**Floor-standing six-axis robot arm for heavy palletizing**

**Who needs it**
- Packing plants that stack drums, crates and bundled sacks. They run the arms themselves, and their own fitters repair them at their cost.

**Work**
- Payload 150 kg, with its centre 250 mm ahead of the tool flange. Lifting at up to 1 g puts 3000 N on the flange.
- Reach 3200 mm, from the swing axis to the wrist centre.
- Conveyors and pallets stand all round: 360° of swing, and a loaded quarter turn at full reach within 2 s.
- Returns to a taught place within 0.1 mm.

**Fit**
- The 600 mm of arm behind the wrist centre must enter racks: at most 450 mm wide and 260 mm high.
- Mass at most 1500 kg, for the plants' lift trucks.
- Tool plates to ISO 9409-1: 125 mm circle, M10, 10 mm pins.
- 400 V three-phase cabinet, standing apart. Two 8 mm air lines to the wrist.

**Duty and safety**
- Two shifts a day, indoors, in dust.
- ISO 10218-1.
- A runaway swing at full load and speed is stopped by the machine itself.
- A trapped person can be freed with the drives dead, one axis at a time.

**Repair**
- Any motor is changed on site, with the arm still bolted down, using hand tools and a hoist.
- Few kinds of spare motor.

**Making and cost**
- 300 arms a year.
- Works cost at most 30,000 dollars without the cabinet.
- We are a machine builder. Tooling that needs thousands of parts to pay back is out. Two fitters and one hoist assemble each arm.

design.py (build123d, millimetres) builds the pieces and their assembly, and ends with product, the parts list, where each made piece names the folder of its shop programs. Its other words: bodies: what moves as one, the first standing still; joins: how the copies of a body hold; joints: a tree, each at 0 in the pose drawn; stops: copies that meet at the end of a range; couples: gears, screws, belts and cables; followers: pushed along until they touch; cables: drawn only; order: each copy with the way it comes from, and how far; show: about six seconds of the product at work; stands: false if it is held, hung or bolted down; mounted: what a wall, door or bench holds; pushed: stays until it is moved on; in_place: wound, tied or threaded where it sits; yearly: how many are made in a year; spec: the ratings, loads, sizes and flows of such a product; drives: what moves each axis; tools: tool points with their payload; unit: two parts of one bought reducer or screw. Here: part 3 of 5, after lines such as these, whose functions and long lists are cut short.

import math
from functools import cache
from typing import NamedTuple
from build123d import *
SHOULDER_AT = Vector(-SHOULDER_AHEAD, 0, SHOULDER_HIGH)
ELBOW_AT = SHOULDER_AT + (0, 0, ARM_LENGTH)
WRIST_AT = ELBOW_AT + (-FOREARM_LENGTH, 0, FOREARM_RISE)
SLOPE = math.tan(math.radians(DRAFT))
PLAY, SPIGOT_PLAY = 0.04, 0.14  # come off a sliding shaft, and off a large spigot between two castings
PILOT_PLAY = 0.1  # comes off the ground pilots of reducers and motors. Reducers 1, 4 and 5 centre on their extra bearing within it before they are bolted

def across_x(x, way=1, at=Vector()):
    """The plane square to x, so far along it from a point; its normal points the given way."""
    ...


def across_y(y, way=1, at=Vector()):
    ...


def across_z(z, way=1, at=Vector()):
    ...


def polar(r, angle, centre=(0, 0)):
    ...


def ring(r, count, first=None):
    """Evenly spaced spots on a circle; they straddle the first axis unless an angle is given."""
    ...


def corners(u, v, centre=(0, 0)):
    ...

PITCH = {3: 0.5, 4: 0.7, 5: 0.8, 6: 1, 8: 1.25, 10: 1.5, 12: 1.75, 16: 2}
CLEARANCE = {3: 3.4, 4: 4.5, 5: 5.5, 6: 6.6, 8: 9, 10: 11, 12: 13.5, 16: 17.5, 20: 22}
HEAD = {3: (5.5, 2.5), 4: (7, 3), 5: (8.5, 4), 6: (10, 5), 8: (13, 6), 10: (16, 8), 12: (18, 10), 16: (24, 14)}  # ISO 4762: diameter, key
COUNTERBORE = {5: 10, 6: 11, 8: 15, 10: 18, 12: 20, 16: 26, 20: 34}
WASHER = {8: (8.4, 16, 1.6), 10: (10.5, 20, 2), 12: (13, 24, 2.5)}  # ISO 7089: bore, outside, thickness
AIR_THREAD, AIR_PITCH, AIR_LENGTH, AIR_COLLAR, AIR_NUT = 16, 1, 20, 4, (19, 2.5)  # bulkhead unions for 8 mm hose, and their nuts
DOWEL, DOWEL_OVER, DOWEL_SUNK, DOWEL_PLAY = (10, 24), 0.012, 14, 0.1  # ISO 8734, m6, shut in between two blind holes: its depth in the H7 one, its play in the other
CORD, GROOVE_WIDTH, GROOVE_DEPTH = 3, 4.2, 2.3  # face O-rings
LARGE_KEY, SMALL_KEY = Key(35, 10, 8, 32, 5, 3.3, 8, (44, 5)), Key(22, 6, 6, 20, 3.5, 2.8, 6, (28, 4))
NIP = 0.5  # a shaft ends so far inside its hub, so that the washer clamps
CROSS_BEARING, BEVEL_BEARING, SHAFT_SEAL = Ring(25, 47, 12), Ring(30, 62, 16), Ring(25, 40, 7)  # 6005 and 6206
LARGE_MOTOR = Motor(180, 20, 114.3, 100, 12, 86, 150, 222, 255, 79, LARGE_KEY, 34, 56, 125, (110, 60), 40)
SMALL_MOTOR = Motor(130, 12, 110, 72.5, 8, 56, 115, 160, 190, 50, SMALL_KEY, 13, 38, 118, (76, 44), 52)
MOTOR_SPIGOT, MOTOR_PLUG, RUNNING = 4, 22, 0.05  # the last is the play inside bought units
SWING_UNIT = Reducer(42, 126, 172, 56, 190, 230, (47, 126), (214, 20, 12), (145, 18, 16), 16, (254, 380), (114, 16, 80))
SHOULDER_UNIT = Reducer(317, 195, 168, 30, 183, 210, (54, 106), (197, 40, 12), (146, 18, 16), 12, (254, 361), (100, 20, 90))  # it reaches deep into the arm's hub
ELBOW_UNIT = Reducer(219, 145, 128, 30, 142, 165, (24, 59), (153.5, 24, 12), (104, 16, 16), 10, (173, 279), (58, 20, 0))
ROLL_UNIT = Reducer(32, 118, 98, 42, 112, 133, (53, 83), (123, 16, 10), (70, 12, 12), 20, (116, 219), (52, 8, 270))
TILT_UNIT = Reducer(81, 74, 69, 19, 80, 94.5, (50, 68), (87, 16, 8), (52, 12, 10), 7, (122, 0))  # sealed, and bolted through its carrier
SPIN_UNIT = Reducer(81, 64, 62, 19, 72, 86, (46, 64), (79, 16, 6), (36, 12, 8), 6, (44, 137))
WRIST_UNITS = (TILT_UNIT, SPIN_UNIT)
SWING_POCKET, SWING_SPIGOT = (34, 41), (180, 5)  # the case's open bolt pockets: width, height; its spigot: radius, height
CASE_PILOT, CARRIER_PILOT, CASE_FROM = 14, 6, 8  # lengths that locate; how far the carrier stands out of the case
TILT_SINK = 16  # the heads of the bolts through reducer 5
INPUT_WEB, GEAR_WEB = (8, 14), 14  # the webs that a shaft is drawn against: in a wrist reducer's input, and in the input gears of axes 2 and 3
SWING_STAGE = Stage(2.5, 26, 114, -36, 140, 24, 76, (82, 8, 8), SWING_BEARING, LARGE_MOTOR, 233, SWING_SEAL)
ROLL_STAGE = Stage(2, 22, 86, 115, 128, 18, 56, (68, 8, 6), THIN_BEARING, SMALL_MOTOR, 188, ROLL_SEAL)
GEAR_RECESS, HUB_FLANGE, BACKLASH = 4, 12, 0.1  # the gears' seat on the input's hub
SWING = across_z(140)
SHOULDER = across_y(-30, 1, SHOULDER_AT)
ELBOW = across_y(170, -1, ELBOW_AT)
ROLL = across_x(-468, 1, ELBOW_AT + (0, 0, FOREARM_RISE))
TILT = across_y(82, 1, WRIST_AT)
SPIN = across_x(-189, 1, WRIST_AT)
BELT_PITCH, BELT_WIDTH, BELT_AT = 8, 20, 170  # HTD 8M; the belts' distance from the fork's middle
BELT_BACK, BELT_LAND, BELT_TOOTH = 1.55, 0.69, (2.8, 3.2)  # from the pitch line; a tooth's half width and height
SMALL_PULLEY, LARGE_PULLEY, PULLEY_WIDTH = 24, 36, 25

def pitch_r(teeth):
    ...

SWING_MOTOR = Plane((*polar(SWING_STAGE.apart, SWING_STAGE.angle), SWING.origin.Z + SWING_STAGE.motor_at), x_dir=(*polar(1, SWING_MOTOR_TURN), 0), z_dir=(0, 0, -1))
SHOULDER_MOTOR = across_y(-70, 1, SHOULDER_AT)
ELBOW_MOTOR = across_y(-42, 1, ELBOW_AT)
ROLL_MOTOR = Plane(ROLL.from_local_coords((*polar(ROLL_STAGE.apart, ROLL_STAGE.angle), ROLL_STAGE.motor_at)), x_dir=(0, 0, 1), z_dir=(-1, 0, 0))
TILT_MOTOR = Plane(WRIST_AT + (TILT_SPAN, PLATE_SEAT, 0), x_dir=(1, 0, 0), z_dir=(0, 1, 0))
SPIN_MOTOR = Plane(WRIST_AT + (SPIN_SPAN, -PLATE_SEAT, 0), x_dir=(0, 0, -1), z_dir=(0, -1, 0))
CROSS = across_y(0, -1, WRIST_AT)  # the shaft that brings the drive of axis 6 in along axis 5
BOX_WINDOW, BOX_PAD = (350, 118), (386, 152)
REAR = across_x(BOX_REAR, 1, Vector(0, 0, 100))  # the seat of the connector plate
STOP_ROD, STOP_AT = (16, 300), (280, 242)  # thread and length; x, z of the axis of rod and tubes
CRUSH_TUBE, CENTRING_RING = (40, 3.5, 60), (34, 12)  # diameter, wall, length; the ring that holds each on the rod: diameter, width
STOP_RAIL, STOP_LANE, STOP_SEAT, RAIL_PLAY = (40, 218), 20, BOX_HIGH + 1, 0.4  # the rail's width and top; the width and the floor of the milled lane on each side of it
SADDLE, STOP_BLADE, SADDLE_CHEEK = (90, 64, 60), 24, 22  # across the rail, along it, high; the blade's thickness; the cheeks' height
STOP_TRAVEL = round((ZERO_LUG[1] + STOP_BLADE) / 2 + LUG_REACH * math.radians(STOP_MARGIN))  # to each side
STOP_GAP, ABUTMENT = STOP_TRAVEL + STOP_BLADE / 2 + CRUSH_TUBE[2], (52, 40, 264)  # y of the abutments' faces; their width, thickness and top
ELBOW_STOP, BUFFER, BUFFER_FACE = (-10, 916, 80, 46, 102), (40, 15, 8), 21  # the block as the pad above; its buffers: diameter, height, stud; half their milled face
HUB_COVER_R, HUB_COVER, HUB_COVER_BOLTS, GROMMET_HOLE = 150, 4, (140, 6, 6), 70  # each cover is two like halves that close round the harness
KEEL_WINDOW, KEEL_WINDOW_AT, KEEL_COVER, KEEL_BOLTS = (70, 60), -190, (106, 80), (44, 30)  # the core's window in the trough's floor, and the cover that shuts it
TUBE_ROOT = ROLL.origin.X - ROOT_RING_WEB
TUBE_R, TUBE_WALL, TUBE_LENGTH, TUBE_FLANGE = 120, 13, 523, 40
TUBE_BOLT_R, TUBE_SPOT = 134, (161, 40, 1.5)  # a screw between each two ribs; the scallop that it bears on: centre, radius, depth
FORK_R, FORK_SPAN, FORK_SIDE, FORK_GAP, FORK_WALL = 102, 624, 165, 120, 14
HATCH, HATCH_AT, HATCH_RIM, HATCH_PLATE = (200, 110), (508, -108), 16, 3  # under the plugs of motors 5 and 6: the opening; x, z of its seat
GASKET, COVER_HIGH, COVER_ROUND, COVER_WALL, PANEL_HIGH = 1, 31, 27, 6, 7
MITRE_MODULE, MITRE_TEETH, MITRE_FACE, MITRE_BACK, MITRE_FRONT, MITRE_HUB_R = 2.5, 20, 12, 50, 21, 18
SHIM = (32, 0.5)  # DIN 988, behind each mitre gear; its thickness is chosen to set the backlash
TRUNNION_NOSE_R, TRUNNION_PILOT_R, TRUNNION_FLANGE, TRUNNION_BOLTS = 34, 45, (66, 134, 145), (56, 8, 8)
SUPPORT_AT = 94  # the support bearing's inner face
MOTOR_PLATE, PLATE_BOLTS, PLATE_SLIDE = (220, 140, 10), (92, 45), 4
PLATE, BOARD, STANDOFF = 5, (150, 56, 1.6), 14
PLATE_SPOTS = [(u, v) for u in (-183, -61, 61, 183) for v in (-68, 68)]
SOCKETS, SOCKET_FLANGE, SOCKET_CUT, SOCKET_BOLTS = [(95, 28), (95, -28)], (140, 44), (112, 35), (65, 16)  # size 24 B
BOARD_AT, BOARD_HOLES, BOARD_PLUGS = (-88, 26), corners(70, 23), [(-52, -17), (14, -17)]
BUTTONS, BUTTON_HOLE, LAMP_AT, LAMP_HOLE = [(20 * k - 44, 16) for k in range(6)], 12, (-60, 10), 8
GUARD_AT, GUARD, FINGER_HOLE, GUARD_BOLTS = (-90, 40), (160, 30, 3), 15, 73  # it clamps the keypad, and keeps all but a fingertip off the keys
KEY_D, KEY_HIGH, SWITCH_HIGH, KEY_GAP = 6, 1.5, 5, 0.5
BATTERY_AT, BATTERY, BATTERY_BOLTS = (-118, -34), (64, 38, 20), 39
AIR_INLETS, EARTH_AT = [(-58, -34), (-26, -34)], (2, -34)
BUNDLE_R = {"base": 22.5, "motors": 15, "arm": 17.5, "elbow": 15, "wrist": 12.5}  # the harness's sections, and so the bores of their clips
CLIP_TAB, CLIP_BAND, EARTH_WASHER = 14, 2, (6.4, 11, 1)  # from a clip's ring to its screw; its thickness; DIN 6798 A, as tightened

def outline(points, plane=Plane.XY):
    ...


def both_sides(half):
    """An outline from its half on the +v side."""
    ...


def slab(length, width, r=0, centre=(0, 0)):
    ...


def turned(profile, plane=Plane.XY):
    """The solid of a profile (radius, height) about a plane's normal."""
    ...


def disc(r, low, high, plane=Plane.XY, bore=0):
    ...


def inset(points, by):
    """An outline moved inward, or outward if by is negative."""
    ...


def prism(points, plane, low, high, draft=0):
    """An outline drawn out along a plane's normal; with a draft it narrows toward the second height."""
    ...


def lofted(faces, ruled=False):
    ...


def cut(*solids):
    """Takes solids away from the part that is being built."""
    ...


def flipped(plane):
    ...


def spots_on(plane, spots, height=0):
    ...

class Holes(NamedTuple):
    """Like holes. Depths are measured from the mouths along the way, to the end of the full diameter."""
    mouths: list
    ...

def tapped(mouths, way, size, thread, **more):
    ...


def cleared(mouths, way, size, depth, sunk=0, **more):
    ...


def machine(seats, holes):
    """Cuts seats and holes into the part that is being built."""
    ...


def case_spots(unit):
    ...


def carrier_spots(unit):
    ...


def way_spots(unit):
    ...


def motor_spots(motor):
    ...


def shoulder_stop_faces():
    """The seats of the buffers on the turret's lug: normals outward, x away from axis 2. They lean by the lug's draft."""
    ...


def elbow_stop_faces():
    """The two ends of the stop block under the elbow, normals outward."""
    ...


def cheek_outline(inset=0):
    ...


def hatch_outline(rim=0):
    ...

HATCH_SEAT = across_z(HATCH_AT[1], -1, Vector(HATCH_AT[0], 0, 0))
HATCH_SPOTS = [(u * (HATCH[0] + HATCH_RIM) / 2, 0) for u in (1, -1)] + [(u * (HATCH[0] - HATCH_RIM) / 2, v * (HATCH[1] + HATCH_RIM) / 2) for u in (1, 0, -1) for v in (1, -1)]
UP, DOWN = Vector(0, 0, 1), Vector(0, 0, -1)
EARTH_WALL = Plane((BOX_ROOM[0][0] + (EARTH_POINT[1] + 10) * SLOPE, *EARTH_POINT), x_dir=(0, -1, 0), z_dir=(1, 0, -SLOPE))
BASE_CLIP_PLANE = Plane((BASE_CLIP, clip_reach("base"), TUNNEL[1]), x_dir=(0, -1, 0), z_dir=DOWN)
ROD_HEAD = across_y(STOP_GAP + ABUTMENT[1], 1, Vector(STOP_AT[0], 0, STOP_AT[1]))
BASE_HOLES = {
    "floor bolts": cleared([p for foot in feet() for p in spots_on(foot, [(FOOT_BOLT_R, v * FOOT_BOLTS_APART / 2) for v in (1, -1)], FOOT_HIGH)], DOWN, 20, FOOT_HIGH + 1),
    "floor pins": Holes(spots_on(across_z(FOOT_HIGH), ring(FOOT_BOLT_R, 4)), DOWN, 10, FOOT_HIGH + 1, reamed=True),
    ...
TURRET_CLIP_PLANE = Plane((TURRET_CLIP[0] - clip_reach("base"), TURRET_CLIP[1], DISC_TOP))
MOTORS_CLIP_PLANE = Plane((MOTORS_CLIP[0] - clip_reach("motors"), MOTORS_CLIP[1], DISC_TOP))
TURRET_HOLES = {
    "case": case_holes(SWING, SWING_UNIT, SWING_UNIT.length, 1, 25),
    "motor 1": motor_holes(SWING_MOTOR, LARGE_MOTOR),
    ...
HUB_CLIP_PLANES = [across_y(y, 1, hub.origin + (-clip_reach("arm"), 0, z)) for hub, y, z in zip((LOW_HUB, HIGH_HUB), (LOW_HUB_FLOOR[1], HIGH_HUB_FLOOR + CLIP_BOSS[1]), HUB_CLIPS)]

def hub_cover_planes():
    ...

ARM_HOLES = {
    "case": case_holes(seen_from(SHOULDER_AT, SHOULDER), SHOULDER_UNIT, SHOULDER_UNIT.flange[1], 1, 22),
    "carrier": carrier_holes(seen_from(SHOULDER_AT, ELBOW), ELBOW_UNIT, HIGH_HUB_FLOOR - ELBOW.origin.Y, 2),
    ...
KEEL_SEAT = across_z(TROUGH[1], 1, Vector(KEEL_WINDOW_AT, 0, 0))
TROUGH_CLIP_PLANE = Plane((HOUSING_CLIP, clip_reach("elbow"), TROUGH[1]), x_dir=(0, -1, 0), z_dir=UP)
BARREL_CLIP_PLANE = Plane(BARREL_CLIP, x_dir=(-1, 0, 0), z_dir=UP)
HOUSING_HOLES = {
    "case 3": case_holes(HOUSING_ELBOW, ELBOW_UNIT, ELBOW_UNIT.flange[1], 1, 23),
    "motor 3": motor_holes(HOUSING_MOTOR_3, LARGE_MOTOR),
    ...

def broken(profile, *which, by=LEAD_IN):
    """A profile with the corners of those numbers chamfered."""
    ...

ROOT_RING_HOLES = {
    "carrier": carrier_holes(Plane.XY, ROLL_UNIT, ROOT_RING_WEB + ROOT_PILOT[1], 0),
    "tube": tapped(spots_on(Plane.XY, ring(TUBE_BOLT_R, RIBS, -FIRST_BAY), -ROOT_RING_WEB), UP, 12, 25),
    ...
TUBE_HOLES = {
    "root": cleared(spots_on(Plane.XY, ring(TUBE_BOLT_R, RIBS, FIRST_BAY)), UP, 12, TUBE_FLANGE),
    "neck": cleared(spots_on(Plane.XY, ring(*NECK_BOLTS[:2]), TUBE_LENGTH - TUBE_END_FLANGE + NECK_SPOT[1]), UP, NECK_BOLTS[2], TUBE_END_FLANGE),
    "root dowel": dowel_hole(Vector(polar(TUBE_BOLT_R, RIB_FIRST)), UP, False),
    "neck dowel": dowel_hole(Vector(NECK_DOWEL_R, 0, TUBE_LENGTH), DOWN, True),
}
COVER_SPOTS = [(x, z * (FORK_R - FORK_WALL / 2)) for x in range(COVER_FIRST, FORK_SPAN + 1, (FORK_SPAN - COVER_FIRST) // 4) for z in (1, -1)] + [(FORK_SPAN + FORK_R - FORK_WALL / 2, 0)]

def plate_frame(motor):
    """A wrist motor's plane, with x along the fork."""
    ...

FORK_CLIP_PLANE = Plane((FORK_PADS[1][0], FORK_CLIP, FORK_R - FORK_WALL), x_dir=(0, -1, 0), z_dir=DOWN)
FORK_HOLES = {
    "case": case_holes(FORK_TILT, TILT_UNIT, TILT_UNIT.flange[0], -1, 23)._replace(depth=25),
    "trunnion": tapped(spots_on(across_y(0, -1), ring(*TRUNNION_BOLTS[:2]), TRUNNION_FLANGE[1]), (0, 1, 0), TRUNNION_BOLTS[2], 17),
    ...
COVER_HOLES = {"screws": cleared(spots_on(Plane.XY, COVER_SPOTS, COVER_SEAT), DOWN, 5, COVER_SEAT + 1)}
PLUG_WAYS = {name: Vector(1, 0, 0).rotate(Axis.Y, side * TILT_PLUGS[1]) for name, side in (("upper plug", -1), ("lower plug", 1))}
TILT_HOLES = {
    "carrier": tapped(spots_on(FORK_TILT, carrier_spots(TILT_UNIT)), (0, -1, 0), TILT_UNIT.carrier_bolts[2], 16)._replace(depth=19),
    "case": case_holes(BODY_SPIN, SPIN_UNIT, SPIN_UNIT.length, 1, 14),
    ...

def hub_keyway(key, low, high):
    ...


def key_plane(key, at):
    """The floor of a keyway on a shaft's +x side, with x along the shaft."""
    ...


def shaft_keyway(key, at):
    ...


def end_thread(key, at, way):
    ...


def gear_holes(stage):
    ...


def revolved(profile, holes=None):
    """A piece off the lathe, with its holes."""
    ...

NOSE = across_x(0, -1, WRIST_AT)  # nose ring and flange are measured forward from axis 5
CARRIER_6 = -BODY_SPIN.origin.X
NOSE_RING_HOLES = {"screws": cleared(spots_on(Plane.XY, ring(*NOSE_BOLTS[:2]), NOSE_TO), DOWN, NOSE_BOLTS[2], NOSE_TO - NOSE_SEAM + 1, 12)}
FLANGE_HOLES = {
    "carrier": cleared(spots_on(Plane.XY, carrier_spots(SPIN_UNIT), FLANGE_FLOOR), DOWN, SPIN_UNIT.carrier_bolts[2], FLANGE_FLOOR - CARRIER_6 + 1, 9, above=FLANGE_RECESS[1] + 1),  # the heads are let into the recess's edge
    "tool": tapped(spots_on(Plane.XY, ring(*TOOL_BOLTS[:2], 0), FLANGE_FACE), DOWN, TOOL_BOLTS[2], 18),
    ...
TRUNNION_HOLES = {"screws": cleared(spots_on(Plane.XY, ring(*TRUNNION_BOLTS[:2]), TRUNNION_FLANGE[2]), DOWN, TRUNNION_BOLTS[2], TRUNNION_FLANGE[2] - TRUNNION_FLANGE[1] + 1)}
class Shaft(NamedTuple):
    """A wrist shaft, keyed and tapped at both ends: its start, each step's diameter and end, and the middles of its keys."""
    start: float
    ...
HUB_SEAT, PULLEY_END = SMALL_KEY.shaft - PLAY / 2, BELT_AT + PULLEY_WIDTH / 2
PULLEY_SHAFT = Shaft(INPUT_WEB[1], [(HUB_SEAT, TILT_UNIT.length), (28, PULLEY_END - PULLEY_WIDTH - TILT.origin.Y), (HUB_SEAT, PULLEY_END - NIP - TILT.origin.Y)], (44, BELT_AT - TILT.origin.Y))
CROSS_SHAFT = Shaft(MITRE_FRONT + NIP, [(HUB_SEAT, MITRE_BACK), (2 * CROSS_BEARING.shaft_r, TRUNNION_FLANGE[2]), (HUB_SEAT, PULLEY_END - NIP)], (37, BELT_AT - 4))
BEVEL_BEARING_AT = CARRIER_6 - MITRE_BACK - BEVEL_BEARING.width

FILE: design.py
BEVEL_SHAFT = Shaft(INPUT_WEB[1], [(HUB_SEAT, SPIN_UNIT.length), (28, BEVEL_BEARING_AT - 6), (36, BEVEL_BEARING_AT), (2 * BEVEL_BEARING.shaft_r, CARRIER_6 - MITRE_BACK),
                                   (HUB_SEAT, CARRIER_6 - MITRE_FRONT - NIP)], (44, CARRIER_6 - CROSS_SHAFT.keys[0]))


def wrist_shaft(shaft):
    with BuildPart() as part:
        add(revolved(shaft.profile(), shaft.threads()))
        cut(*(shaft_keyway(SMALL_KEY, at) for at in shaft.keys))
    return part.part


def make_pulley_shaft():
    return wrist_shaft(PULLEY_SHAFT)


def make_cross_shaft():
    return wrist_shaft(CROSS_SHAFT)


def make_bevel_shaft():
    return wrist_shaft(BEVEL_SHAFT)


SADDLE_SOLE = across_z(STOP_SEAT + 1 - STOP_AT[1])  # the saddle's origin lies on the rod, in the middle of its blade
SADDLE_SLOT = (STOP_RAIL[0] + RAIL_PLAY, STOP_RAIL[1] - STOP_SEAT - 0.9)  # width, depth
STOP_BLOCK_HOLES = {"rod": cleared([Vector(0, STOP_BLADE / 2, 0)], (0, -1, 0), STOP_ROD[0], STOP_BLADE + 1)}


def saddle_notches():
    """Between the cheeks on both sides of the blade, where the crush tubes enter."""
    return [slab(SADDLE_SLOT[0], SADDLE[1] - STOP_BLADE, 6.5, (0, side * SADDLE[1] / 2)) for side in (1, -1)]


def make_stop_block():
    """Two long cheeks straddle the rail, and the blade reaches into the way of the turret's lug."""
    across, along, high = SADDLE
    with BuildPart() as block:
        add(prism(slab(across, along), SADDLE_SOLE, 0, SADDLE_CHEEK))
        add(prism(slab(across, STOP_BLADE), SADDLE_SOLE, 0, high))
        cut(prism(slab(SADDLE_SLOT[0], along), SADDLE_SOLE, 0, SADDLE_SLOT[1]), *(prism(notch, SADDLE_SOLE, 0, SADDLE_CHEEK) for notch in saddle_notches()))
        machine({}, STOP_BLOCK_HOLES)
    return block.part


def make_crush_tube():
    d, wall, length = CRUSH_TUBE
    return plate(d / 2, length, [], [(d - 2 * wall, [(0, 0)])])


def plate(edge, thickness, windows=(), rounds=(), holes=None):
    """A flat piece: its edge is an outline or, for a circle, a radius; windows are outlines; rounds are (diameter, spots)."""
    with BuildPart() as part:
        with BuildSketch():
            add(outline(edge)) if isinstance(edge, list) else Circle(edge)
            for window in windows:
                add(outline(window), mode=Mode.SUBTRACT)
            for d, spots in rounds:
                with Locations(*spots):
                    Circle(d / 2, mode=Mode.SUBTRACT)
        extrude(amount=thickness)
        machine({}, holes or {})
    return part.part


def through_threads(spots, size, thickness):
    return tapped(spots_on(Plane.XY, spots, thickness), DOWN, size, thickness + 2 * PITCH.get(size, 1))


def half_circle(r):
    return [(r, 0), (r, r, r), (-r, r, r), (-r, 0)]


def washer_flat(key):
    return key.washer[0] / 2, key.washer[1], [], [(CLEARANCE[key.screw], [(0, 0)])]


MOTOR_PLATE_FLAT = (slab(*MOTOR_PLATE[:2], 10), MOTOR_PLATE[2], [slab(CLEARANCE[8] + 2 * PLATE_SLIDE, CLEARANCE[8], CLEARANCE[8] / 2, spot) for spot in corners(*PLATE_BOLTS)], [(SMALL_MOTOR.pilot, [(0, 0)])])
MOTOR_PLATE_HOLES = {"motor": through_threads(motor_spots(SMALL_MOTOR), SMALL_MOTOR.bolt, MOTOR_PLATE[2])}
HUB_COVER_SPOTS = ring(*HUB_COVER_BOLTS[:2])[:HUB_COVER_BOLTS[1] // 2]
HUB_COVER_FLAT = (half_circle(HUB_COVER_R) + half_circle(GROMMET_HOLE / 2)[::-1], HUB_COVER, [], [(CLEARANCE[HUB_COVER_BOLTS[2]], HUB_COVER_SPOTS)])
COVER_GASKET_FLAT = (cheek_outline(), GASKET, [cheek_outline(FORK_WALL)], [(CLEARANCE[5], COVER_SPOTS)])
HATCH_FLAT = (hatch_outline(HATCH_RIM), HATCH_PLATE, [], [(CLEARANCE[5], HATCH_SPOTS)])
HATCH_GASKET_FLAT = (hatch_outline(HATCH_RIM), GASKET, [hatch_outline()], [(CLEARANCE[5], HATCH_SPOTS)])
KEEL_COVER_FLAT = (slab(*KEEL_COVER, 8), HATCH_PLATE, [], [(CLEARANCE[5], corners(*KEEL_BOLTS))])
KEEL_GASKET_FLAT = (slab(*KEEL_COVER, 8), GASKET, [slab(*KEEL_WINDOW, 10)], [(CLEARANCE[5], corners(*KEEL_BOLTS))])
PLATE_GASKET_FLAT = (slab(*BOX_PAD, 10), GASKET, [slab(*BOX_WINDOW, 12)], [(CLEARANCE[6], PLATE_SPOTS)])


def beside(centre, spots):
    return [(centre[0] + u, centre[1] + v) for u, v in spots]


SOCKET_SPOTS, STANDOFF_SPOTS = [spot for at in SOCKETS for spot in corners(*SOCKET_BOLTS, at)], beside(BOARD_AT, BOARD_HOLES)
BATTERY_SPOTS = beside(BATTERY_AT, ring(BATTERY_BOLTS, 2, 0))
GUARD_HOLES = ring(GUARD_BOLTS, 2, 0)
*KEYS, LAMP_WINDOW = beside((BOARD_AT[0] - GUARD_AT[0], BOARD_AT[1] - GUARD_AT[1]), [*BUTTONS, LAMP_AT])
GUARD_FLAT = (slab(*GUARD[:2], 6), GUARD[2], [], [(CLEARANCE[4], GUARD_HOLES), (FINGER_HOLE, KEYS), (LAMP_HOLE, [LAMP_WINDOW])])
CONNECTOR_PLATE_FLAT = (slab(*BOX_PAD, 10), PLATE, [slab(*SOCKET_CUT, 2, at) for at in SOCKETS],
                        [(CLEARANCE[6], PLATE_SPOTS), (BUTTON_HOLE, beside(BOARD_AT, BUTTONS)), (LAMP_HOLE, [BATTERY_AT, *beside(BOARD_AT, [LAMP_AT])]), (AIR_THREAD + 0.5, AIR_INLETS)])
CONNECTOR_PLATE_HOLES = {"threads": through_threads(SOCKET_SPOTS + BATTERY_SPOTS + beside(GUARD_AT, GUARD_HOLES), 4, PLATE),
                         "standoffs": Holes(spots_on(Plane.XY, STANDOFF_SPOTS, PLATE), DOWN, 4.2, PLATE + 1),
                         "earth stud": Holes(spots_on(Plane.XY, [EARTH_AT], PLATE), DOWN, 6, PLATE + 1)}


def make_large_washer():
    return plate(*washer_flat(LARGE_KEY))


def make_small_washer():
    return plate(*washer_flat(SMALL_KEY))


def make_motor_plate():
    return plate(*MOTOR_PLATE_FLAT, MOTOR_PLATE_HOLES)


def make_hub_cover():
    return plate(*HUB_COVER_FLAT)


def make_cover_gasket():
    return plate(*COVER_GASKET_FLAT)


def make_hatch_cover():
    return plate(*HATCH_FLAT)


def make_hatch_gasket():
    return plate(*HATCH_GASKET_FLAT)


def make_keel_cover():
    return plate(*KEEL_COVER_FLAT)


def make_keel_gasket():
    return plate(*KEEL_GASKET_FLAT)


def make_plate_gasket():
    return plate(*PLATE_GASKET_FLAT)


def make_connector_plate():
    return plate(*CONNECTOR_PLATE_FLAT, CONNECTOR_PLATE_HOLES)


def make_button_guard():
    return plate(*GUARD_FLAT)


def make_keypad():
    """It seals the plate's holes and lets the lamp shine through. Each key has a stem that reaches down to its switch."""
    r, stem = KEY_D / 2, STANDOFF - SWITCH_HIGH - KEY_GAP
    key = turned([(0, -stem), (r - stem * SLOPE, -stem, 0.5), (r, 0), (r, GASKET + KEY_HIGH, 1), (0, GASKET + KEY_HIGH)])
    with BuildPart() as part:
        add(plate(GUARD_FLAT[0], GASKET, [], [(CLEARANCE[4], GUARD_HOLES)]))
        with Locations(*KEYS):
            add(key)
    return part.part


def make_brake_board():
    return plate(slab(*BOARD[:2]), BOARD[2], [], [(3.2, BOARD_HOLES)])


# ================================================================ bought units
def face_groove(o_ring, at, way):
    """An O-ring's groove in a face that looks the given way along z."""
    r = o_ring / 2 + CORD
    return disc(r, at, at - way * GROOVE_DEPTH, bore=r - GROOVE_WIDTH)


def main_bearing_heights(unit):
    return CASE_FROM + 6, unit.length - 6 - 1.5 * unit.race


def main_bearing_room(unit, play):
    return [disc(unit.carrier_r + 2, z - play, z + 1.5 * unit.race + play, bore=unit.carrier_r - unit.race - play) for z in main_bearing_heights(unit)]


def make_main_bearing(unit):
    return revolved(broken(slab(unit.race + 2, 1.5 * unit.race, 0, (unit.carrier_r + 1 - unit.race / 2, 0.75 * unit.race)), 1, 2))

def make_reducer_case(unit):
    (low, high), pilot, body, bore = unit.flange, unit.body_r - PILOT_PLAY / 2, unit.body_r - 6, unit.carrier_r + 0.5
    flange = unit.flange_r - PILOT_PLAY / 2
    front = [(body, low - CASE_PILOT - 2), (pilot, low - CASE_PILOT), (pilot, low)] if unit in WRIST_UNITS else [(body, low)]
    if unit is SWING_UNIT:
        rear = [(SWING_SPIGOT[0] - PILOT_PLAY / 2, high), (SWING_SPIGOT[0] - PILOT_PLAY / 2, high + SWING_SPIGOT[1]), (bore, high + SWING_SPIGOT[1])]
    elif unit is SPIN_UNIT:
        rear = [(bore, high)]
    elif unit is TILT_UNIT:
        rear = [(body, high), (body, unit.length), (bore, unit.length)]
    else:
        rear = [(pilot, high), (pilot, high + CASE_PILOT - 1), (body, high + CASE_PILOT), (body, unit.length), (bore, unit.length)]
    with BuildPart() as case:
        add(turned([(bore, CASE_FROM), (body, CASE_FROM), *front, (flange, low), (flange, high), *rear]))
        cut(*main_bearing_room(unit, 0))
        if unit is SHOULDER_UNIT:
            add(Pos(0, 0, unit.length) * plate(body, 5, [], [(40, ring(100, 6, 0))]))
        if unit in (SWING_UNIT, SPIN_UNIT):
            cut(face_groove(unit.o_rings[1], high, 1))
        elif unit is not TILT_UNIT:
            cut(disc(unit.body_r, high + 4, high + 4 + GROOVE_WIDTH, bore=unit.body_r - GROOVE_DEPTH))
        r, count, size = unit.case_bolts
        with PolarLocations(r, count, 180 / count):
            add(disc(CLEARANCE[size] / 2, low, high), mode=Mode.SUBTRACT)
            if unit is SWING_UNIT:
                add(prism(slab(40, SWING_POCKET[0], 6, (7, 0)), Plane.XY, low, low + SWING_POCKET[1]), mode=Mode.SUBTRACT)
    return case.part


def carrier_threads(unit):
    size = unit.carrier_bolts[2]
    return tapped(spots_on(Plane.XY, carrier_spots(unit)), UP, size, 1.5 * size + 6)


def tilt_bolt_holes():
    return cleared(spots_on(Plane.XY, carrier_spots(TILT_UNIT), TILT_UNIT.length - 1), DOWN, TILT_UNIT.carrier_bolts[2], TILT_UNIT.length, TILT_SINK)


def input_ridge(unit, play):
    return disc(unit.input_r + 4 + play, unit.length / 2 - play, unit.length / 2 + 12 + play)


def make_reducer_carrier(unit, stage=None):
    r = unit.carrier_r - PILOT_PLAY / 2
    bore = [(unit.input_r + RUNNING, CASE_FROM - 2), (stage.seal.bore / 2 + 0.5, CASE_FROM - 2), (stage.seal.bore / 2 + 0.5, 0)] if stage else [(unit.input_r + RUNNING, 0)]
    with BuildPart() as carrier:
        add(turned(broken([(r, 0), (r, unit.length - 1), (unit.input_r + RUNNING, unit.length - 1), *bore], 0)))
        cut(*main_bearing_room(unit, RUNNING), face_groove(unit.o_rings[0], 0, -1))
        if stage or unit in WRIST_UNITS:
            cut(input_ridge(unit, RUNNING))
        if unit.ways:
            with Locations(*way_spots(unit)):
                add(disc(unit.ways[1] / 2, 0, unit.length), mode=Mode.SUBTRACT)
        machine({}, {"bolts": tilt_bolt_holes() if unit is TILT_UNIT else carrier_threads(unit)})
    return carrier.part


def hub_threads(stage):
    return tapped(spots_on(Plane.XY, ring(*stage.bolts[:2]), stage.low + GEAR_RECESS), DOWN, stage.bolts[2], HUB_FLANGE)


def make_hollow_input(unit, stage):
    top = stage.low + GEAR_RECESS
    with BuildPart() as part:
        add(disc(unit.input_r, CASE_FROM, top))
        add(input_ridge(unit, 0))
        add(disc(stage.hub_r - PLAY / 2, top - HUB_FLANGE, top))
        cut(disc(stage.bore / 2, 0, top))
        machine({}, {"hub": hub_threads(stage)})
    return part.part


def make_input_gear(unit, plane, motor):
    """Of a reducer whose motor stands on its axis. It has no bearing: it is keyed on the motor's shaft and drawn against its end, and is drawn in the motor's coordinates."""
    key, mouth, floor = LARGE_KEY, LARGE_MOTOR.shoulder + 2, LARGE_MOTOR.shaft
    end = max(motor.to_local_coords(plane.offset(z).origin).Z for z in (1, unit.length - 1))
    r, bore, sunk = unit.input_r - 0.5, key.shaft / 2, COUNTERBORE[key.screw] / 2
    with BuildPart() as part:
        add(turned(broken([(bore, mouth), (r, mouth), (r, end), (sunk, end), (sunk, floor + GEAR_WEB), (CLEARANCE[key.screw] / 2, floor + GEAR_WEB), (CLEARANCE[key.screw] / 2, floor), (bore, floor)], 0, 2)))
        cut(hub_keyway(key, mouth, floor))
    return part.part


def make_wrist_input(unit):
    r = SMALL_KEY.shaft / 2
    with BuildPart() as part:
        add(disc(unit.input_r, 1, unit.length - 1))
        add(input_ridge(unit, 0))
        cut(disc(6, 0, INPUT_WEB[0]), disc(CLEARANCE[6] / 2, 0, unit.length), disc(r, INPUT_WEB[1], unit.length), hub_keyway(SMALL_KEY, INPUT_WEB[1], unit.length))
    return part.part


def rotor_profile(motor, play=0):
    """Journals, magnet stack and brake disc; with play, the room for them."""
    journal, stack, gap = motor.key.shaft / 2 + 2.5 + play, 0.58 * motor.body_r, 10 * play
    front, rear, lining = -motor.flange - 12 + play, 16 - motor.stator - play, -motor.stator - 24
    return [(0, motor.shoulder), (journal, motor.shoulder), (journal, front), (stack + gap, front), (stack + gap, rear), (journal, rear), (journal, lining + gap),
            (stack + gap, lining + gap), (stack + gap, lining - 8 - gap), (journal, lining - 8 - gap), (journal, -motor.brake - 12 - gap), (0, -motor.brake - 12 - gap)]


def make_motor_rotor(motor):
    with BuildPart() as rotor:
        add(turned(rotor_profile(motor)))
        add(turned(broken([(0, 0), (motor.key.shaft / 2 - PLAY / 4, 0), (motor.key.shaft / 2 - PLAY / 4, motor.shaft), (0, motor.shaft)], 2)))
        cut(shaft_keyway(motor.key, motor.key_at))
        machine({}, {"end": end_thread(motor.key, motor.shaft, 1)})
    return rotor.part


def motor_section(motor):
    """The large motors are a rounded square, the small one an octagon."""
    square = slab(2 * motor.body_r, 2 * motor.body_r)
    return slab(2 * motor.body_r, 2 * motor.body_r, 0.64 * motor.body_r) if motor is not SMALL_MOTOR else broken(square, 0, 1, 2, 3, by=0.4 * motor.body_r)


def make_motor_stator(motor):
    with BuildPart() as stator:
        add(prism(motor_section(motor), Plane.XY, -motor.flange, -motor.stator))
        with Locations(*motor_spots(motor)):
            add(disc(HEAD[motor.bolt][0] / 2 + 3, -motor.flange, -motor.stator), mode=Mode.SUBTRACT)
        if motor is not SMALL_MOTOR:
            with PolarLocations(motor.body_r, 4):
                add(prism(slab(4, 44), Plane.XY, -motor.flange - 12, 30 - motor.stator), mode=Mode.SUBTRACT)
        add(prism(slab(motor.square, motor.square, motor.flange * 0.8), Plane.XY, 0, -motor.flange))
        add(turned(broken([(0, 0), (motor.pilot / 2 - PILOT_PLAY / 2, 0), (motor.pilot / 2 - PILOT_PLAY / 2, MOTOR_SPIGOT), (0, MOTOR_SPIGOT)], 2)))
        with Locations(*motor_spots(motor)):
            add(disc(CLEARANCE[motor.bolt] / 2, 0, -motor.flange), mode=Mode.SUBTRACT)
        cut(turned(rotor_profile(motor, RUNNING)), face_groove(motor.o_ring, 0, 1))
    return stator.part


def motor_plugs(motor):
    """Where the power and the encoder cable leave the terminal box: toward the flange on the large motors, sideways on the small."""
    reach, width = motor.box
    if motor is not SMALL_MOTOR:
        return [Plane((reach - 12, way * width / 4, -motor.stator + MOTOR_PLUG), z_dir=(0, 0, 1)) for way in (1, -1)]
    return [Plane((reach - 12, width / 2 + MOTOR_PLUG, -motor.stator - back), z_dir=(0, 1, 0)) for back in (11, 33)]


def make_motor_brake(motor):
    reach, width = motor.box
    with BuildPart() as brake:
        if motor is not SMALL_MOTOR:
            add(turned([(0, -motor.stator), (motor.body_r - 3, -motor.stator), (motor.body_r - 3, 22 - motor.brake), (motor.body_r - 6, 22 - motor.brake), (motor.body_r - 6, -motor.brake, 5), (0, -motor.brake)]))
            with PolarLocations(motor.body_r - 22, 6, 30):
                add(disc(6, -motor.brake, 4 - motor.brake), mode=Mode.SUBTRACT)
        else:
            add(prism(motor_section(motor), Plane.XY, -motor.stator, -motor.brake))
        add(prism(slab(reach, width, 6, (reach / 2, 0)), Plane.XY, -motor.stator, -motor.brake))
        for plug, r in zip(motor_plugs(motor), (9, 7) if motor is SMALL_MOTOR else (11, 8)):
            add(disc(r, -MOTOR_PLUG - 1, 0, plug))
        cut(turned(rotor_profile(motor, RUNNING)))
    return brake.part


def make_motor_encoder(motor):
    with BuildPart() as encoder:
        if motor is not SMALL_MOTOR:
            add(turned([(0, -motor.brake), (motor.cap_r + 8, -motor.brake), (motor.cap_r + 8, -motor.brake - 6), (motor.cap_r, -motor.brake - 6), (motor.cap_r - 2, -motor.encoder, 4), (0, -motor.encoder)]))
        else:
            add(prism(inset(motor_section(motor), motor.body_r - motor.cap_r), Plane.XY, -motor.brake, -motor.encoder))
        cut(turned(rotor_profile(motor, RUNNING)))
    return encoder.part


def make_motor_socket():
    """The capped socket on top of motor 3, on its rectangular foot."""
    with BuildPart() as socket:
        add(revolved([(0, 0), (12, 0), (12, 24), (14, 24), (14, 42, 6), (0, 42)]))
        add(prism(slab(56, 46, 5, (0, -8)), Plane.XY, -6, 16))
        cut(disc(LARGE_MOTOR.body_r - 3, -40, 40, across_y(0, 1, Vector(0, 0, 3 - LARGE_MOTOR.body_r))))
    return socket.part


def belt_point(teeth, span, s, out):
    """The point so far along a belt from the far side of its first pulley, and so far outside its pitch line. The second pulley is a small one."""
    first, second = pitch_r(teeth), pitch_r(SMALL_PULLEY)
    lean = math.asin((first - second) / span)
    wrap, run = first * (math.pi / 2 + lean), span * math.cos(lean)
    if s <= wrap + run:
        turn, past = min(s, wrap) / first, max(s - wrap, 0)
        return Vector(past * math.cos(lean) - (first + out) * math.cos(turn), (first + out) * math.sin(turn) - past * math.sin(lean))
    turn = math.pi / 2 - lean - (s - wrap - run) / second
    return Vector(span + (second + out) * math.cos(turn), (second + out) * math.sin(turn))


def make_belt(count, teeth, span):
    def at(s, out):
        point = belt_point(teeth, span, min(abs(s), count * BELT_PITCH - abs(s)), out)
        return Vector(point.X, point.Y if 0 <= s <= count * BELT_PITCH / 2 else -point.Y)

    (half, high), edges = BELT_TOOTH, []
    for s in range(0, count * BELT_PITCH, BELT_PITCH):
        edges.append(Edge.make_three_point_arc(at(s - half, -BELT_LAND), at(s, -BELT_LAND - high), at(s + half, -BELT_LAND)))
        edges.append(Edge.make_line(at(s + half, -BELT_LAND), at(s + BELT_PITCH - half, -BELT_LAND)))
    first, second = pitch_r(teeth) + BELT_BACK, pitch_r(SMALL_PULLEY) + BELT_BACK
    angle = math.degrees(math.acos((first - second) / span))
    ends = [[polar(r, turn, (x, 0)) for turn in (angle, far, -angle)] for r, x, far in ((first, 0, 180), (second, span, 0))]
    back = Wire([*(Edge.make_three_point_arc(*end) for end in ends), Edge.make_line(ends[0][0], ends[1][0]), Edge.make_line(ends[0][2], ends[1][2])])
    with BuildPart() as belt:
        extrude(Face(back, [Wire(edges)]), BELT_WIDTH / 2, both=True)
    return belt.part


def make_pulley(teeth, hub):
    """Flanged, with the belt's middle at z = 0 and its hub toward -z."""
    r, (half, high), edge = pitch_r(teeth) - BELT_LAND - 0.03, BELT_TOOTH, PULLEY_WIDTH / 2
    with BuildPart() as pulley:
        with BuildSketch():
            Circle(r)
            with PolarLocations(r - high + half, teeth):
                Circle(half + 0.1, mode=Mode.SUBTRACT)
        extrude(amount=edge - 1.5, both=True)
        for way in (1, -1):
            add(disc(r + 3, way * (edge - 1.5), way * edge))
        add(disc(17, -edge - hub, 0))
        cut(disc(SMALL_KEY.shaft / 2, -edge - hub, edge), hub_keyway(SMALL_KEY, -edge - hub, edge))
    return pulley.part


def make_mitre_gear():
    """The pitch cones' apex is the origin, and the hub points to +z."""
    cone = MITRE_MODULE * MITRE_TEETH / math.sqrt(2)
    toe, quarter = 1 - MITRE_FACE / cone, math.pi * MITRE_MODULE / 4 - BACKLASH

    def on_cone(along, up, across=0):
        return Vector((cone + up) / math.sqrt(2), across, (cone - up) / math.sqrt(2)) * along

    root, flank = -1.25 * MITRE_MODULE, [(-1.4, 1.25), (-0.6, 1.17), (0, 1), (0.5, 0.73), (0.95, 0.42)]
    tooth = lofted([Face(Wire.make_polygon([on_cone(along, up * MITRE_MODULE, wide * quarter) for up, wide in both_sides(flank)])) for along in (toe, 1)], True)
    (toe_r, _, toe_z), (heel_r, _, heel_z) = on_cone(toe, root), on_cone(1, root)
    with BuildPart() as gear:
        add(turned([(0, MITRE_FRONT), (toe_r - 0.6, MITRE_FRONT), (toe_r - 0.6, toe_z), (toe_r, toe_z), (heel_r, heel_z), (MITRE_HUB_R, heel_z + heel_r - MITRE_HUB_R), (MITRE_HUB_R, MITRE_BACK - SHIM[1]), (0, MITRE_BACK - SHIM[1])]))
        with PolarLocations(0, MITRE_TEETH):
            add(tooth)
        cut(disc(SMALL_KEY.shaft / 2, 0, MITRE_BACK), hub_keyway(SMALL_KEY, 0, MITRE_BACK))
    return gear.part


def ball_track(bearing, play=0):
    return Pos(0, 0, bearing.width / 2) * Solid.make_torus((bearing.bore + bearing.outside) / 4, (bearing.outside - bearing.bore) * 0.14 + play)


def make_inner_ring(bearing):
    """With the track of its balls."""
    with BuildPart() as part:
        add(disc(0.35 * bearing.bore + 0.15 * bearing.outside, 0, bearing.width, bore=bearing.bore / 2))
        add(ball_track(bearing))
    return part.part


def make_outer_ring(bearing):
    with BuildPart() as part:
        add(disc(bearing.outside / 2, 0, bearing.width, bore=0.15 * bearing.bore + 0.35 * bearing.outside))
        cut(ball_track(bearing, RUNNING))
    return part.part


def make_lip_seal(seal):
    """The air side is z = 0. Its lip is drawn into the shaft, and its rim into the seat."""
    r, outside, w = seal.bore / 2, seal.outside / 2 + 0.15, seal.width
    return revolved([(r + 0.22 * w, 0), (outside - 0.5, 0), (outside, 1), (outside, w - 1), (outside - 0.5, w), (outside - 0.25 * w, w), (outside - 0.25 * w, 0.28 * w),
                     (r + 0.36 * w, 0.28 * w), (r + 0.36 * w, 0.9 * w), (r + 0.2 * w, 0.95 * w), (r - 0.3, 0.75 * w), (r - 0.3, 0.69 * w), (r + 0.2 * w, 0.28 * w)])


def make_o_ring(bore):
    with BuildPart() as part:
        Torus((bore + CORD) / 2, CORD / 2)
    return part.part


def make_key(key):
    return plate(slab(key.length, key.width, key.width / 2), key.height)


def socket_head(profile, across, top, depth):
    with BuildPart() as part:
        add(turned(profile))
        with BuildSketch(Plane.XY.offset(top)):
            RegularPolygon(across / 2, 6, major_radius=False)
        extrude(amount=-depth, mode=Mode.SUBTRACT)
    return part.part


@cache
def make_cap_screw(size, length):
    """ISO 4762."""
    head, across = HEAD[size]
    return socket_head([(0, -length), (size / 2 - 0.6, -length), (size / 2, 0.6 - length), (size / 2, 0), (head / 2, 0), (head / 2, 0.9 * size), (0.44 * head, size), (0, size)], across, size, 0.55 * size)


def make_screw_plug(plug):
    """DIN 906; it seals in its thread and lies flush."""
    thread, _, length, across = plug
    return socket_head([(0, -length), (thread / 2, -length), (thread / 2, 0), (0, 0)], across, 0, length / 2)


def hexagon(across):
    return ring(across / math.sqrt(3), 6)


def make_air_fitting():
    """A hose is pushed into each end."""
    rear, front = -AIR_LENGTH - AIR_COLLAR, 5 + AIR_COLLAR
    with BuildPart() as part:
        add(turned([(4, rear), (6.5, rear), (6.5, -AIR_LENGTH), (AIR_THREAD / 2, -AIR_LENGTH), (AIR_THREAD / 2, 1), (6.5, 1), (6.5, front), (4, front), (4, -6), (3, -6), (3, -9), (4, -9)]))
        add(plate(hexagon(AIR_NUT[0]), 5, [], [(10, [(0, 0)])]))
    return part.part


def make_air_nut():
    across, high = AIR_NUT
    with BuildPart() as nut:
        with BuildSketch():
            RegularPolygon(across / 2, 6, major_radius=False)
        extrude(amount=high)
        with Locations((0, 0, high / 2)):
            Cone(0.48 * across + 1.73 * high, 0.48 * across, high, mode=Mode.INTERSECT)
            Cylinder(AIR_THREAD / 2, high, mode=Mode.SUBTRACT)
    return nut.part


def make_dowel():
    d, length = DOWEL
    return revolved(broken([(0, 0), ((d + DOWEL_OVER) / 2, 0), ((d + DOWEL_OVER) / 2, length), (0, length)], 1, 2))


def make_shim():
    return plate(SHIM[0] / 2, SHIM[1], [], [(SMALL_KEY.shaft + 0.1, [(0, 0)])])


def make_buffer():
    d, high, stud = BUFFER
    return revolved([(0, -10), (stud / 2, -10), (stud / 2, 0), (d / 2, 0), (d / 2, high, 4), (0, high)])


def make_centring_ring():
    return plate(CENTRING_RING[0] / 2, CENTRING_RING[1], [], [(STOP_ROD[0] - 0.3, [(0, 0)])])


def make_grommet():
    r, bore = GROMMET_HOLE / 2, BUNDLE_R["arm"]
    return revolved([(bore, -3, 1), (r + 2, -3, 1), (r + 2, 0), (r, 0), (r, HUB_COVER), (r + 6, HUB_COVER), (r + 6, HUB_COVER + 3, 1), (bore, HUB_COVER + 3, 1)])


def make_clip(r):
    """The screw stands at the origin, and the harness runs along y beside it."""
    with BuildPart() as clip:
        with BuildSketch(Plane.XZ):
            with Locations((r + CLIP_TAB, r + CLIP_BAND)):
                Circle(r + CLIP_BAND)
            with Locations((-8, 0)):
                Rectangle(r + CLIP_TAB + 8, CLIP_BAND, align=Align.MIN)
            with Locations((r + CLIP_TAB, r + CLIP_BAND)):
                Circle(r, mode=Mode.SUBTRACT)
        extrude(amount=8, both=True)
        cut(disc(CLEARANCE[6] / 2, 0, CLIP_BAND))
    return clip.part


def make_socket():
    """A bulkhead housing of size 24 B with its insert and locking pins."""
    length, width = SOCKET_CUT
    with BuildPart() as socket:
        add(plate(slab(*SOCKET_FLANGE, 4), 4, [], [(CLEARANCE[4], corners(*SOCKET_BOLTS))]))
        add(prism(slab(length + 8, width + 7, 6), Plane.XY, 4, 27))
        add(prism(slab(length - 2, width - 1, 3), Plane.XY, 0, -22))
        cut(prism(slab(length - 6, width - 4, 3), Plane.XY, 14, 27))
        for x in (-34, 34):
            add(disc(3, -width / 2 - 8, width / 2 + 8, across_y(0, 1, Vector(x, 0, 9))))
    return socket.part


def make_battery_box():
    with BuildPart() as box:
        add(plate(slab(2 * BATTERY_BOLTS + 12, 14, 7), 3, [], [(CLEARANCE[4], ring(BATTERY_BOLTS, 2, 0))]))
        add(prism(slab(*BATTERY[:2], 4), Plane.XY, 0, BATTERY[2]))
    return box.part


def make_standoff():
    return plate(2.1, STANDOFF, [], [(3, [(0, 0)])])


def make_earth_stud():
    return plate(3, 16)


def make_earth_nut():
    return plate(hexagon(10), 5.2, [], [(6, [(0, 0)])])


def make_ring_terminal():
    with BuildPart() as terminal:
        add(plate(slab(26, 12, 6, (7, 0)), 1, [], [(6.4, [(0, 0)])]))
        add(disc(2.8, 13, 26, across_x(0, 1, Vector(0, 0, 3)), 1.8))
    return terminal.part


def make_washer(sizes):
    bore, outside, thickness = sizes
    return plate(outside / 2, thickness, [], [(bore, [(0, 0)])])


# ================================================================ where everything stands
def spun(plane, angle):
    return Plane(plane.origin, x_dir=plane.from_local_coords((*polar(1, angle), 0)) - plane.origin, z_dir=plane.z_dir)


def at_height(plane, z, way=1):
    return (plane.offset(z) if way > 0 else flipped(plane.offset(z))).location


def places(plane, spots, z=0, way=1):
    return [at_height(plane, z, way) * Pos(u, v * way) for u, v in spots]


def in_holes(holes, link=Location()):
    """Where screws or plugs bear in these holes of a casting."""
    return [link * Plane(mouth + holes.way * holes.sink[1], z_dir=-holes.way).location for mouth in holes.mouths]


def pinion_plane(plane, stage, motor):
    """A motor's rotor, turned so that a gap of its pinion faces the centre gear."""
    return Plane(motor.origin, x_dir=spun(plane, stage.angle + 180 + 180 / stage.pinion).x_dir, z_dir=motor.z_dir)


def key_place(plane, key, at):
    return plane.location * key_plane(key, at).location


def face_ring(plane, z, way):
    return at_height(plane, z - way * GROOVE_DEPTH / 2)


def pilot_ring(plane, unit):
    return at_height(plane, unit.flange[1] + 4 + GROOVE_WIDTH / 2)


ARM, HOUSING, FORK = Pos(SHOULDER_AT), Pos(ELBOW_AT), Pos(WRIST_AT)
TUBE = across_x(TUBE_ROOT, -1, Vector(0, 0, WRIST_AT.Z)).location
SWING_INPUT, ROLL_INPUT, SPIN_INPUT = spun(SWING, SWING_STAGE.angle), spun(ROLL, ROLL_STAGE.angle), spun(SPIN, 180 / MITRE_TEETH)
SWING_ROTOR, ROLL_ROTOR = pinion_plane(SWING, SWING_STAGE, SWING_MOTOR), pinion_plane(ROLL, ROLL_STAGE, ROLL_MOTOR)
BEVEL = Plane(WRIST_AT, x_dir=SPIN_INPUT.x_dir, z_dir=(-1, 0, 0))
LARGE_MOTORS, SMALL_MOTORS = [SWING_MOTOR, SHOULDER_MOTOR, ELBOW_MOTOR], [ROLL_MOTOR, TILT_MOTOR, SPIN_MOTOR]
LARGE_ROTORS, SMALL_ROTORS = [SWING_ROTOR, SHOULDER_MOTOR, ELBOW_MOTOR], [ROLL_ROTOR, TILT_MOTOR, SPIN_MOTOR]
CHEEKS = [across_y(0, way, WRIST_AT) for way in (1, -1)]
HUB_COVERS = [Plane(SHOULDER_AT + plane.origin, x_dir=plane.x_dir, z_dir=plane.z_dir) for plane in hub_cover_planes()]
COVER_HALVES = [spun(plane, angle) for plane in HUB_COVERS for angle in (180, 0)]  # the upper and the lower one of each hub
PANEL_FACE = REAR.offset(GASKET + PLATE)
BOARD_PLANE = Plane(PANEL_FACE.from_local_coords((*BOARD_AT, -STANDOFF - BOARD[2])), x_dir=REAR.x_dir, z_dir=REAR.z_dir)
CLIPS = {  # from the base to the wrist: the section of the harness that each grips, its body and its place
    "base": ("base", "base", BASE_CLIP_PLANE.location), "turret": ("base", "turret", TURRET_CLIP_PLANE.location), "motors": ("motors", "turret", MOTORS_CLIP_PLANE.location),
    "low hub": ("arm", "arm", ARM * HUB_CLIP_PLANES[0].location), "high hub": ("arm", "arm", ARM * HUB_CLIP_PLANES[1].location),
    "barrel": ("arm", "elbow housing", HOUSING * BARREL_CLIP_PLANE.location), "trough": ("elbow", "elbow housing", HOUSING * TROUGH_CLIP_PLANE.location),
    "fork": ("wrist", "forearm", FORK * FORK_CLIP_PLANE.location)}
CLIP_PIECES = {"Large clip": ("base", "turret"), "Arm clip": ("low hub", "high hub", "barrel"), "Small clip": ("motors", "trough"), "Wrist clip": ("fork",)}
BUFFERS = [*(ARM * face.location for face in elbow_stop_faces()), *(face.location for face in shoulder_stop_faces())]
STOP_BLOCK = Vector(STOP_AT[0], STOP_TRAVEL, STOP_AT[1])  # at the far end of its rail
CRUSH_TUBES = [at_height(ROD_HEAD, -ABUTMENT[1], -1), at_height(ROD_HEAD, -ABUTMENT[1] - 2 * STOP_GAP)]
HATCH_PLANE, KEEL_PLANE = Plane(FORK * HATCH_SEAT.location), Plane(HOUSING * KEEL_SEAT.location)
SHAFT_ENDS = [at_height(ROLL_ROTOR, SMALL_MOTOR.shaft + NIP), at_height(TILT_MOTOR, SMALL_MOTOR.shaft + NIP), at_height(SPIN_MOTOR, SMALL_MOTOR.shaft + NIP),
              at_height(TILT, PULLEY_SHAFT.end + NIP), at_height(CROSS, PULLEY_END), at_height(CROSS, MITRE_FRONT, -1), at_height(BEVEL, MITRE_FRONT, -1)]
SMALL_KEYS = [*(key_place(plane, SMALL_KEY, SMALL_MOTOR.key_at) for plane in SMALL_ROTORS),
              *(key_place(plane, SMALL_KEY, at) for plane, shaft in ((TILT, PULLEY_SHAFT), (CROSS, CROSS_SHAFT), (SPIN_INPUT, BEVEL_SHAFT)) for at in shaft.keys)]
CROSS_BEARINGS = [at_height(CROSS, MITRE_BACK), at_height(CROSS, TRUNNION_FLANGE[2], -1)]
THIN_BEARINGS = [at_height(ROLL, ROLL_STAGE.bearing_at), at_height(CROSS, SUPPORT_AT)]
PLUGS = [*in_holes(TURRET_HOLES["plugs"]), *in_holes(ARM_HOLES["low plugs"], ARM), *in_holes(ARM_HOLES["high plugs"], ARM), *in_holes(HOUSING_HOLES["plugs 3"], HOUSING),
         *in_holes(HOUSING_HOLES["plugs 4"], HOUSING), *(place for name in PLUG_WAYS for place in in_holes(TILT_HOLES[name], FORK)),
         *in_holes(TURRET_HOLES["plugs 2"]), *in_holes(ROOT_RING_HOLES["drain"], ROLL.location), *in_holes(FLANGE_HOLES["plug"], NOSE.location)]
SLOT_WASHERS = [place for motor in SMALL_MOTORS[1:] for place in places(plate_frame(motor), corners(*PLATE_BOLTS), MOTOR_PLATE[2])]
TUBE_WASHERS = [TUBE * Pos(mouth + UP * (TUBE_FLANGE - TUBE_SPOT[2])) for mouth in TUBE_HOLES["root"].mouths]
NECK_WASHERS = in_holes(TUBE_HOLES["neck"], TUBE)
DOWELS = [place * Pos(0, 0, -DOWEL_SUNK) for place in in_holes(ROOT_RING_HOLES["dowel"], ROLL.location) + in_holes(TUBE_HOLES["neck dowel"], TUBE)]
EARTH_SEATS = [EARTH_WALL.location, ARM * across_y(-ARM_HOLES["earth"].sink[1], 1, ARM_HOLES["earth"].mouths[0]).location * Rot(0, 0, 90)]
EARTH_TERMINALS = [places(PANEL_FACE, [EARTH_AT], -PLATE, -1)[0] * Rot(0, 0, -90), *(seat * Pos(0, 0, EARTH_WASHER[2]) for seat in EARTH_SEATS)]
AIR_FITTINGS = [*places(PANEL_FACE, AIR_INLETS), *in_holes(FORK_HOLES["air"], FORK)]


def case_screws(plane, unit, z, way=-1):
    return places(plane, case_spots(unit), z, way)


def motor_screws(planes, motor):
    return [place for plane in planes for place in places(plane, motor_spots(motor), -motor.flange, -1)]


def on_washers(size, where):
    return [place * Pos(0, 0, WASHER[size][2]) for place in where]


# ISO 4762, class 12.9, all but the earth screws set with thread locker. Those in the shafts' ends are tightened to 7 kN (M6) and 10 kN (M8), which their washers bear.
# Those that pull on aluminium are tightened to 15 kN (M8), 25 kN (M10) and 36 kN (M12): under 120 MPa beneath their washers, and a third of what strips their threads.
SCREWS = {  # thread, length, places
    "Swing carrier screw": (16, 60, in_holes(BASE_HOLES["carrier"])),
    "Swing case screw": (12, 60, case_screws(SWING, SWING_UNIT, SWING_UNIT.flange[0] + SWING_POCKET[1])),
    "Swing gear screw": (8, 30, in_holes(gear_holes(SWING_STAGE), SWING_INPUT.location)),
    "Pinion screw": (8, 20, [at_height(SWING_ROTOR, LARGE_MOTOR.shaft + NIP + LARGE_KEY.washer[1])]),
    "Input gear screw": (8, 30, [at_height(plane, LARGE_MOTOR.shaft + GEAR_WEB) for plane in LARGE_ROTORS[1:]]),
    "Stop rod": (*STOP_ROD, [ROD_HEAD.location]),
    "Large motor screw": (12, 35, motor_screws(LARGE_MOTORS, LARGE_MOTOR)),
    "Shoulder carrier screw": (16, 50, in_holes(TURRET_HOLES["carrier"])),
    "Shoulder case screw": (12, 70, case_screws(SHOULDER, SHOULDER_UNIT, SHOULDER_UNIT.flange[0])),
    "Elbow carrier screw": (16, 45, in_holes(ARM_HOLES["carrier"], ARM)),
    "Elbow case screw": (12, 55, case_screws(ELBOW, ELBOW_UNIT, ELBOW_UNIT.flange[0])),
    "Roll case screw": (10, 45, case_screws(ROLL, ROLL_UNIT, ROLL_UNIT.flange[0])),
    "Roll carrier screw": (12, 45, in_holes(ROOT_RING_HOLES["carrier"], ROLL.location)),
    "Roll gear screw": (6, 25, in_holes(gear_holes(ROLL_STAGE), ROLL_INPUT.location)),
    "Roll motor screw": (8, 25, motor_screws(SMALL_MOTORS[:1], SMALL_MOTOR)),
    "Wrist motor screw": (8, 20, motor_screws(SMALL_MOTORS[1:], SMALL_MOTOR)),
    "Tube screw": (12, 60, on_washers(12, TUBE_WASHERS)),
    "Neck screw": (10, 45, on_washers(10, NECK_WASHERS)),
    "Motor plate screw": (8, 25, on_washers(8, SLOT_WASHERS)),
    "Tilt case screw": (8, 35, case_screws(TILT, TILT_UNIT, TILT_UNIT.flange[1], 1)),
    "Tilt carrier screw": (10, 70, in_holes(tilt_bolt_holes(), TILT.location)),

    "Trunnion screw": (8, 25, in_holes(TRUNNION_HOLES["screws"], CROSS.location)),
    "Spin case screw": (6, 30, case_screws(SPIN, SPIN_UNIT, SPIN_UNIT.flange[0])),
    "Nose screw": (8, 60, in_holes(NOSE_RING_HOLES["screws"], NOSE.location)),
    "Flange screw": (8, 30, in_holes(FLANGE_HOLES["carrier"], NOSE.location)),
    "End screw": (6, 16, [place * Pos(0, 0, SMALL_KEY.washer[1]) for place in SHAFT_ENDS]),
    "Draw screw": (6, 20, [at_height(plane, INPUT_WEB[0], -1) for plane in (TILT, SPIN_INPUT)]),
    "Side cover screw": (5, 20, [place for cheek in CHEEKS for place in in_holes(COVER_HOLES["screws"], at_height(cheek, FORK_SIDE + GASKET))]),
    "Hub cover screw": (6, 12, [place for plane in COVER_HALVES for place in places(plane, HUB_COVER_SPOTS, HUB_COVER)]),
    "Hatch screw": (5, 14, places(HATCH_PLANE, HATCH_SPOTS, GASKET + HATCH_PLATE)),
    "Keel screw": (5, 14, places(KEEL_PLANE, corners(*KEEL_BOLTS), GASKET + HATCH_PLATE)),
    "Clip screw": (6, 12, [place * Pos(0, 0, CLIP_BAND) for *_, place in CLIPS.values()]),
    "Plate screw": (6, 14, places(PANEL_FACE, PLATE_SPOTS)),
    "Socket screw": (4, 8, places(PANEL_FACE, SOCKET_SPOTS, 4)),
    "Battery screw": (4, 8, places(PANEL_FACE, BATTERY_SPOTS, 3)),
    "Guard screw": (4, 8, places(PANEL_FACE, beside(GUARD_AT, GUARD_HOLES), GASKET + GUARD[2])),
    "Earth screw": (6, 10, [place * Pos(0, 0, 1) for place in EARTH_TERMINALS[1:]]),
    "Board screw": (3, 8, places(BOARD_PLANE, BOARD_HOLES, 0, -1)),
}
O_RINGS = {  # bore, places
    "Swing carrier O-ring": (SWING_UNIT.o_rings[0], [face_ring(SWING, 0, -1)]),
    "Swing case O-ring": (SWING_UNIT.o_rings[1], [face_ring(SWING, SWING_UNIT.length, 1)]),
    "Shoulder carrier O-ring": (SHOULDER_UNIT.o_rings[0], [face_ring(SHOULDER, 0, -1)]),
    "Shoulder case O-ring": (SHOULDER_UNIT.o_rings[1], [pilot_ring(SHOULDER, SHOULDER_UNIT)]),
    "Elbow carrier O-ring": (ELBOW_UNIT.o_rings[0], [face_ring(ELBOW, 0, -1)]),
    "Elbow case O-ring": (ELBOW_UNIT.o_rings[1], [pilot_ring(ELBOW, ELBOW_UNIT)]),
    "Roll carrier O-ring": (ROLL_UNIT.o_rings[0], [face_ring(ROLL, 0, -1)]),
    "Roll case O-ring": (ROLL_UNIT.o_rings[1], [pilot_ring(ROLL, ROLL_UNIT)]),
    "Tilt carrier O-ring": (TILT_UNIT.o_rings[0], [face_ring(TILT, 0, -1)]),
    "Spin carrier O-ring": (SPIN_UNIT.o_rings[0], [face_ring(SPIN, 0, -1)]),
    "Spin case O-ring": (SPIN_UNIT.o_rings[1], [face_ring(SPIN, SPIN_UNIT.length, 1)]),
    "Large motor O-ring": (LARGE_MOTOR.o_ring, [face_ring(plane, 0, 1) for plane in LARGE_MOTORS]),
    "Small motor O-ring": (SMALL_MOTOR.o_ring, [face_ring(ROLL_MOTOR, 0, 1)]),
}


def screws(name):
    size, length, where = SCREWS[name]
    return [place * make_cap_screw(size, length) for place in where]


def o_rings(name):
    bore, where = O_RINGS[name]
    return copied(make_o_ring(bore), where)


def clips(name):
    sections, _, where = zip(*(CLIPS[at] for at in CLIP_PIECES[name]))
    return copied(make_clip(BUNDLE_R[sections[0]]), where)


def main_bearings(unit, plane):
    return copied(make_main_bearing(unit), [at_height(plane, z) for z in main_bearing_heights(unit)])


def copied(piece, where):
    return [(place.location if isinstance(place, Plane) else place) * piece for place in where]


# ================================================================ the harness
LEADS = {"power 1": 14, "power 2": 14, "power 3": 14, "power 4": 10, "power 5": 10, "power 6": 10, "air 1": 8, "air 2": 8, "earth": 5, **{f"encoder {axis}": 7 for axis in range(1, 7)}}  # diameters


def packed(section, outer, core=()):
    """Each lead's place in a tied bundle: the outer ones lie side by side against its clip, round the core."""
    radii = [BUNDLE_R[section] - LEADS[name] / 2 for name in outer]
    arcs = [math.asin(LEADS[name] / 2 / r) for name, r in zip(outer, radii)]
    spots = [polar(r, 360 * (sum(arcs[:k]) + arcs[k] / 2) / sum(arcs)) for k, r in enumerate(radii)]
    inner = ring(LEADS[core[0]] / 2 / math.sin(math.pi / len(core)), len(core)) if core[1:] else [(0, 0)]
    return dict(zip([*outer, *core], spots + inner))


WHOLE = packed("base", ["power 1", "power 2", "power 4", "earth", "encoder 5", "air 1", "power 5", "encoder 6", "air 2", "power 6", "power 3"], [f"encoder {axis}" for axis in range(1, 5)])
NEAR = packed("motors", ["power 1", "encoder 1", "power 2", "encoder 2"])
ROUND = packed("arm", ["encoder 4", "power 4", "earth", "encoder 5", "air 1", "power 5", "encoder 6", "air 2", "power 6", "encoder 3"], ["power 3"])
SLIM = packed("elbow", ["power 4", "encoder 5", "air 1", "power 5", "encoder 6", "air 2", "power 6"], ["encoder 4"])
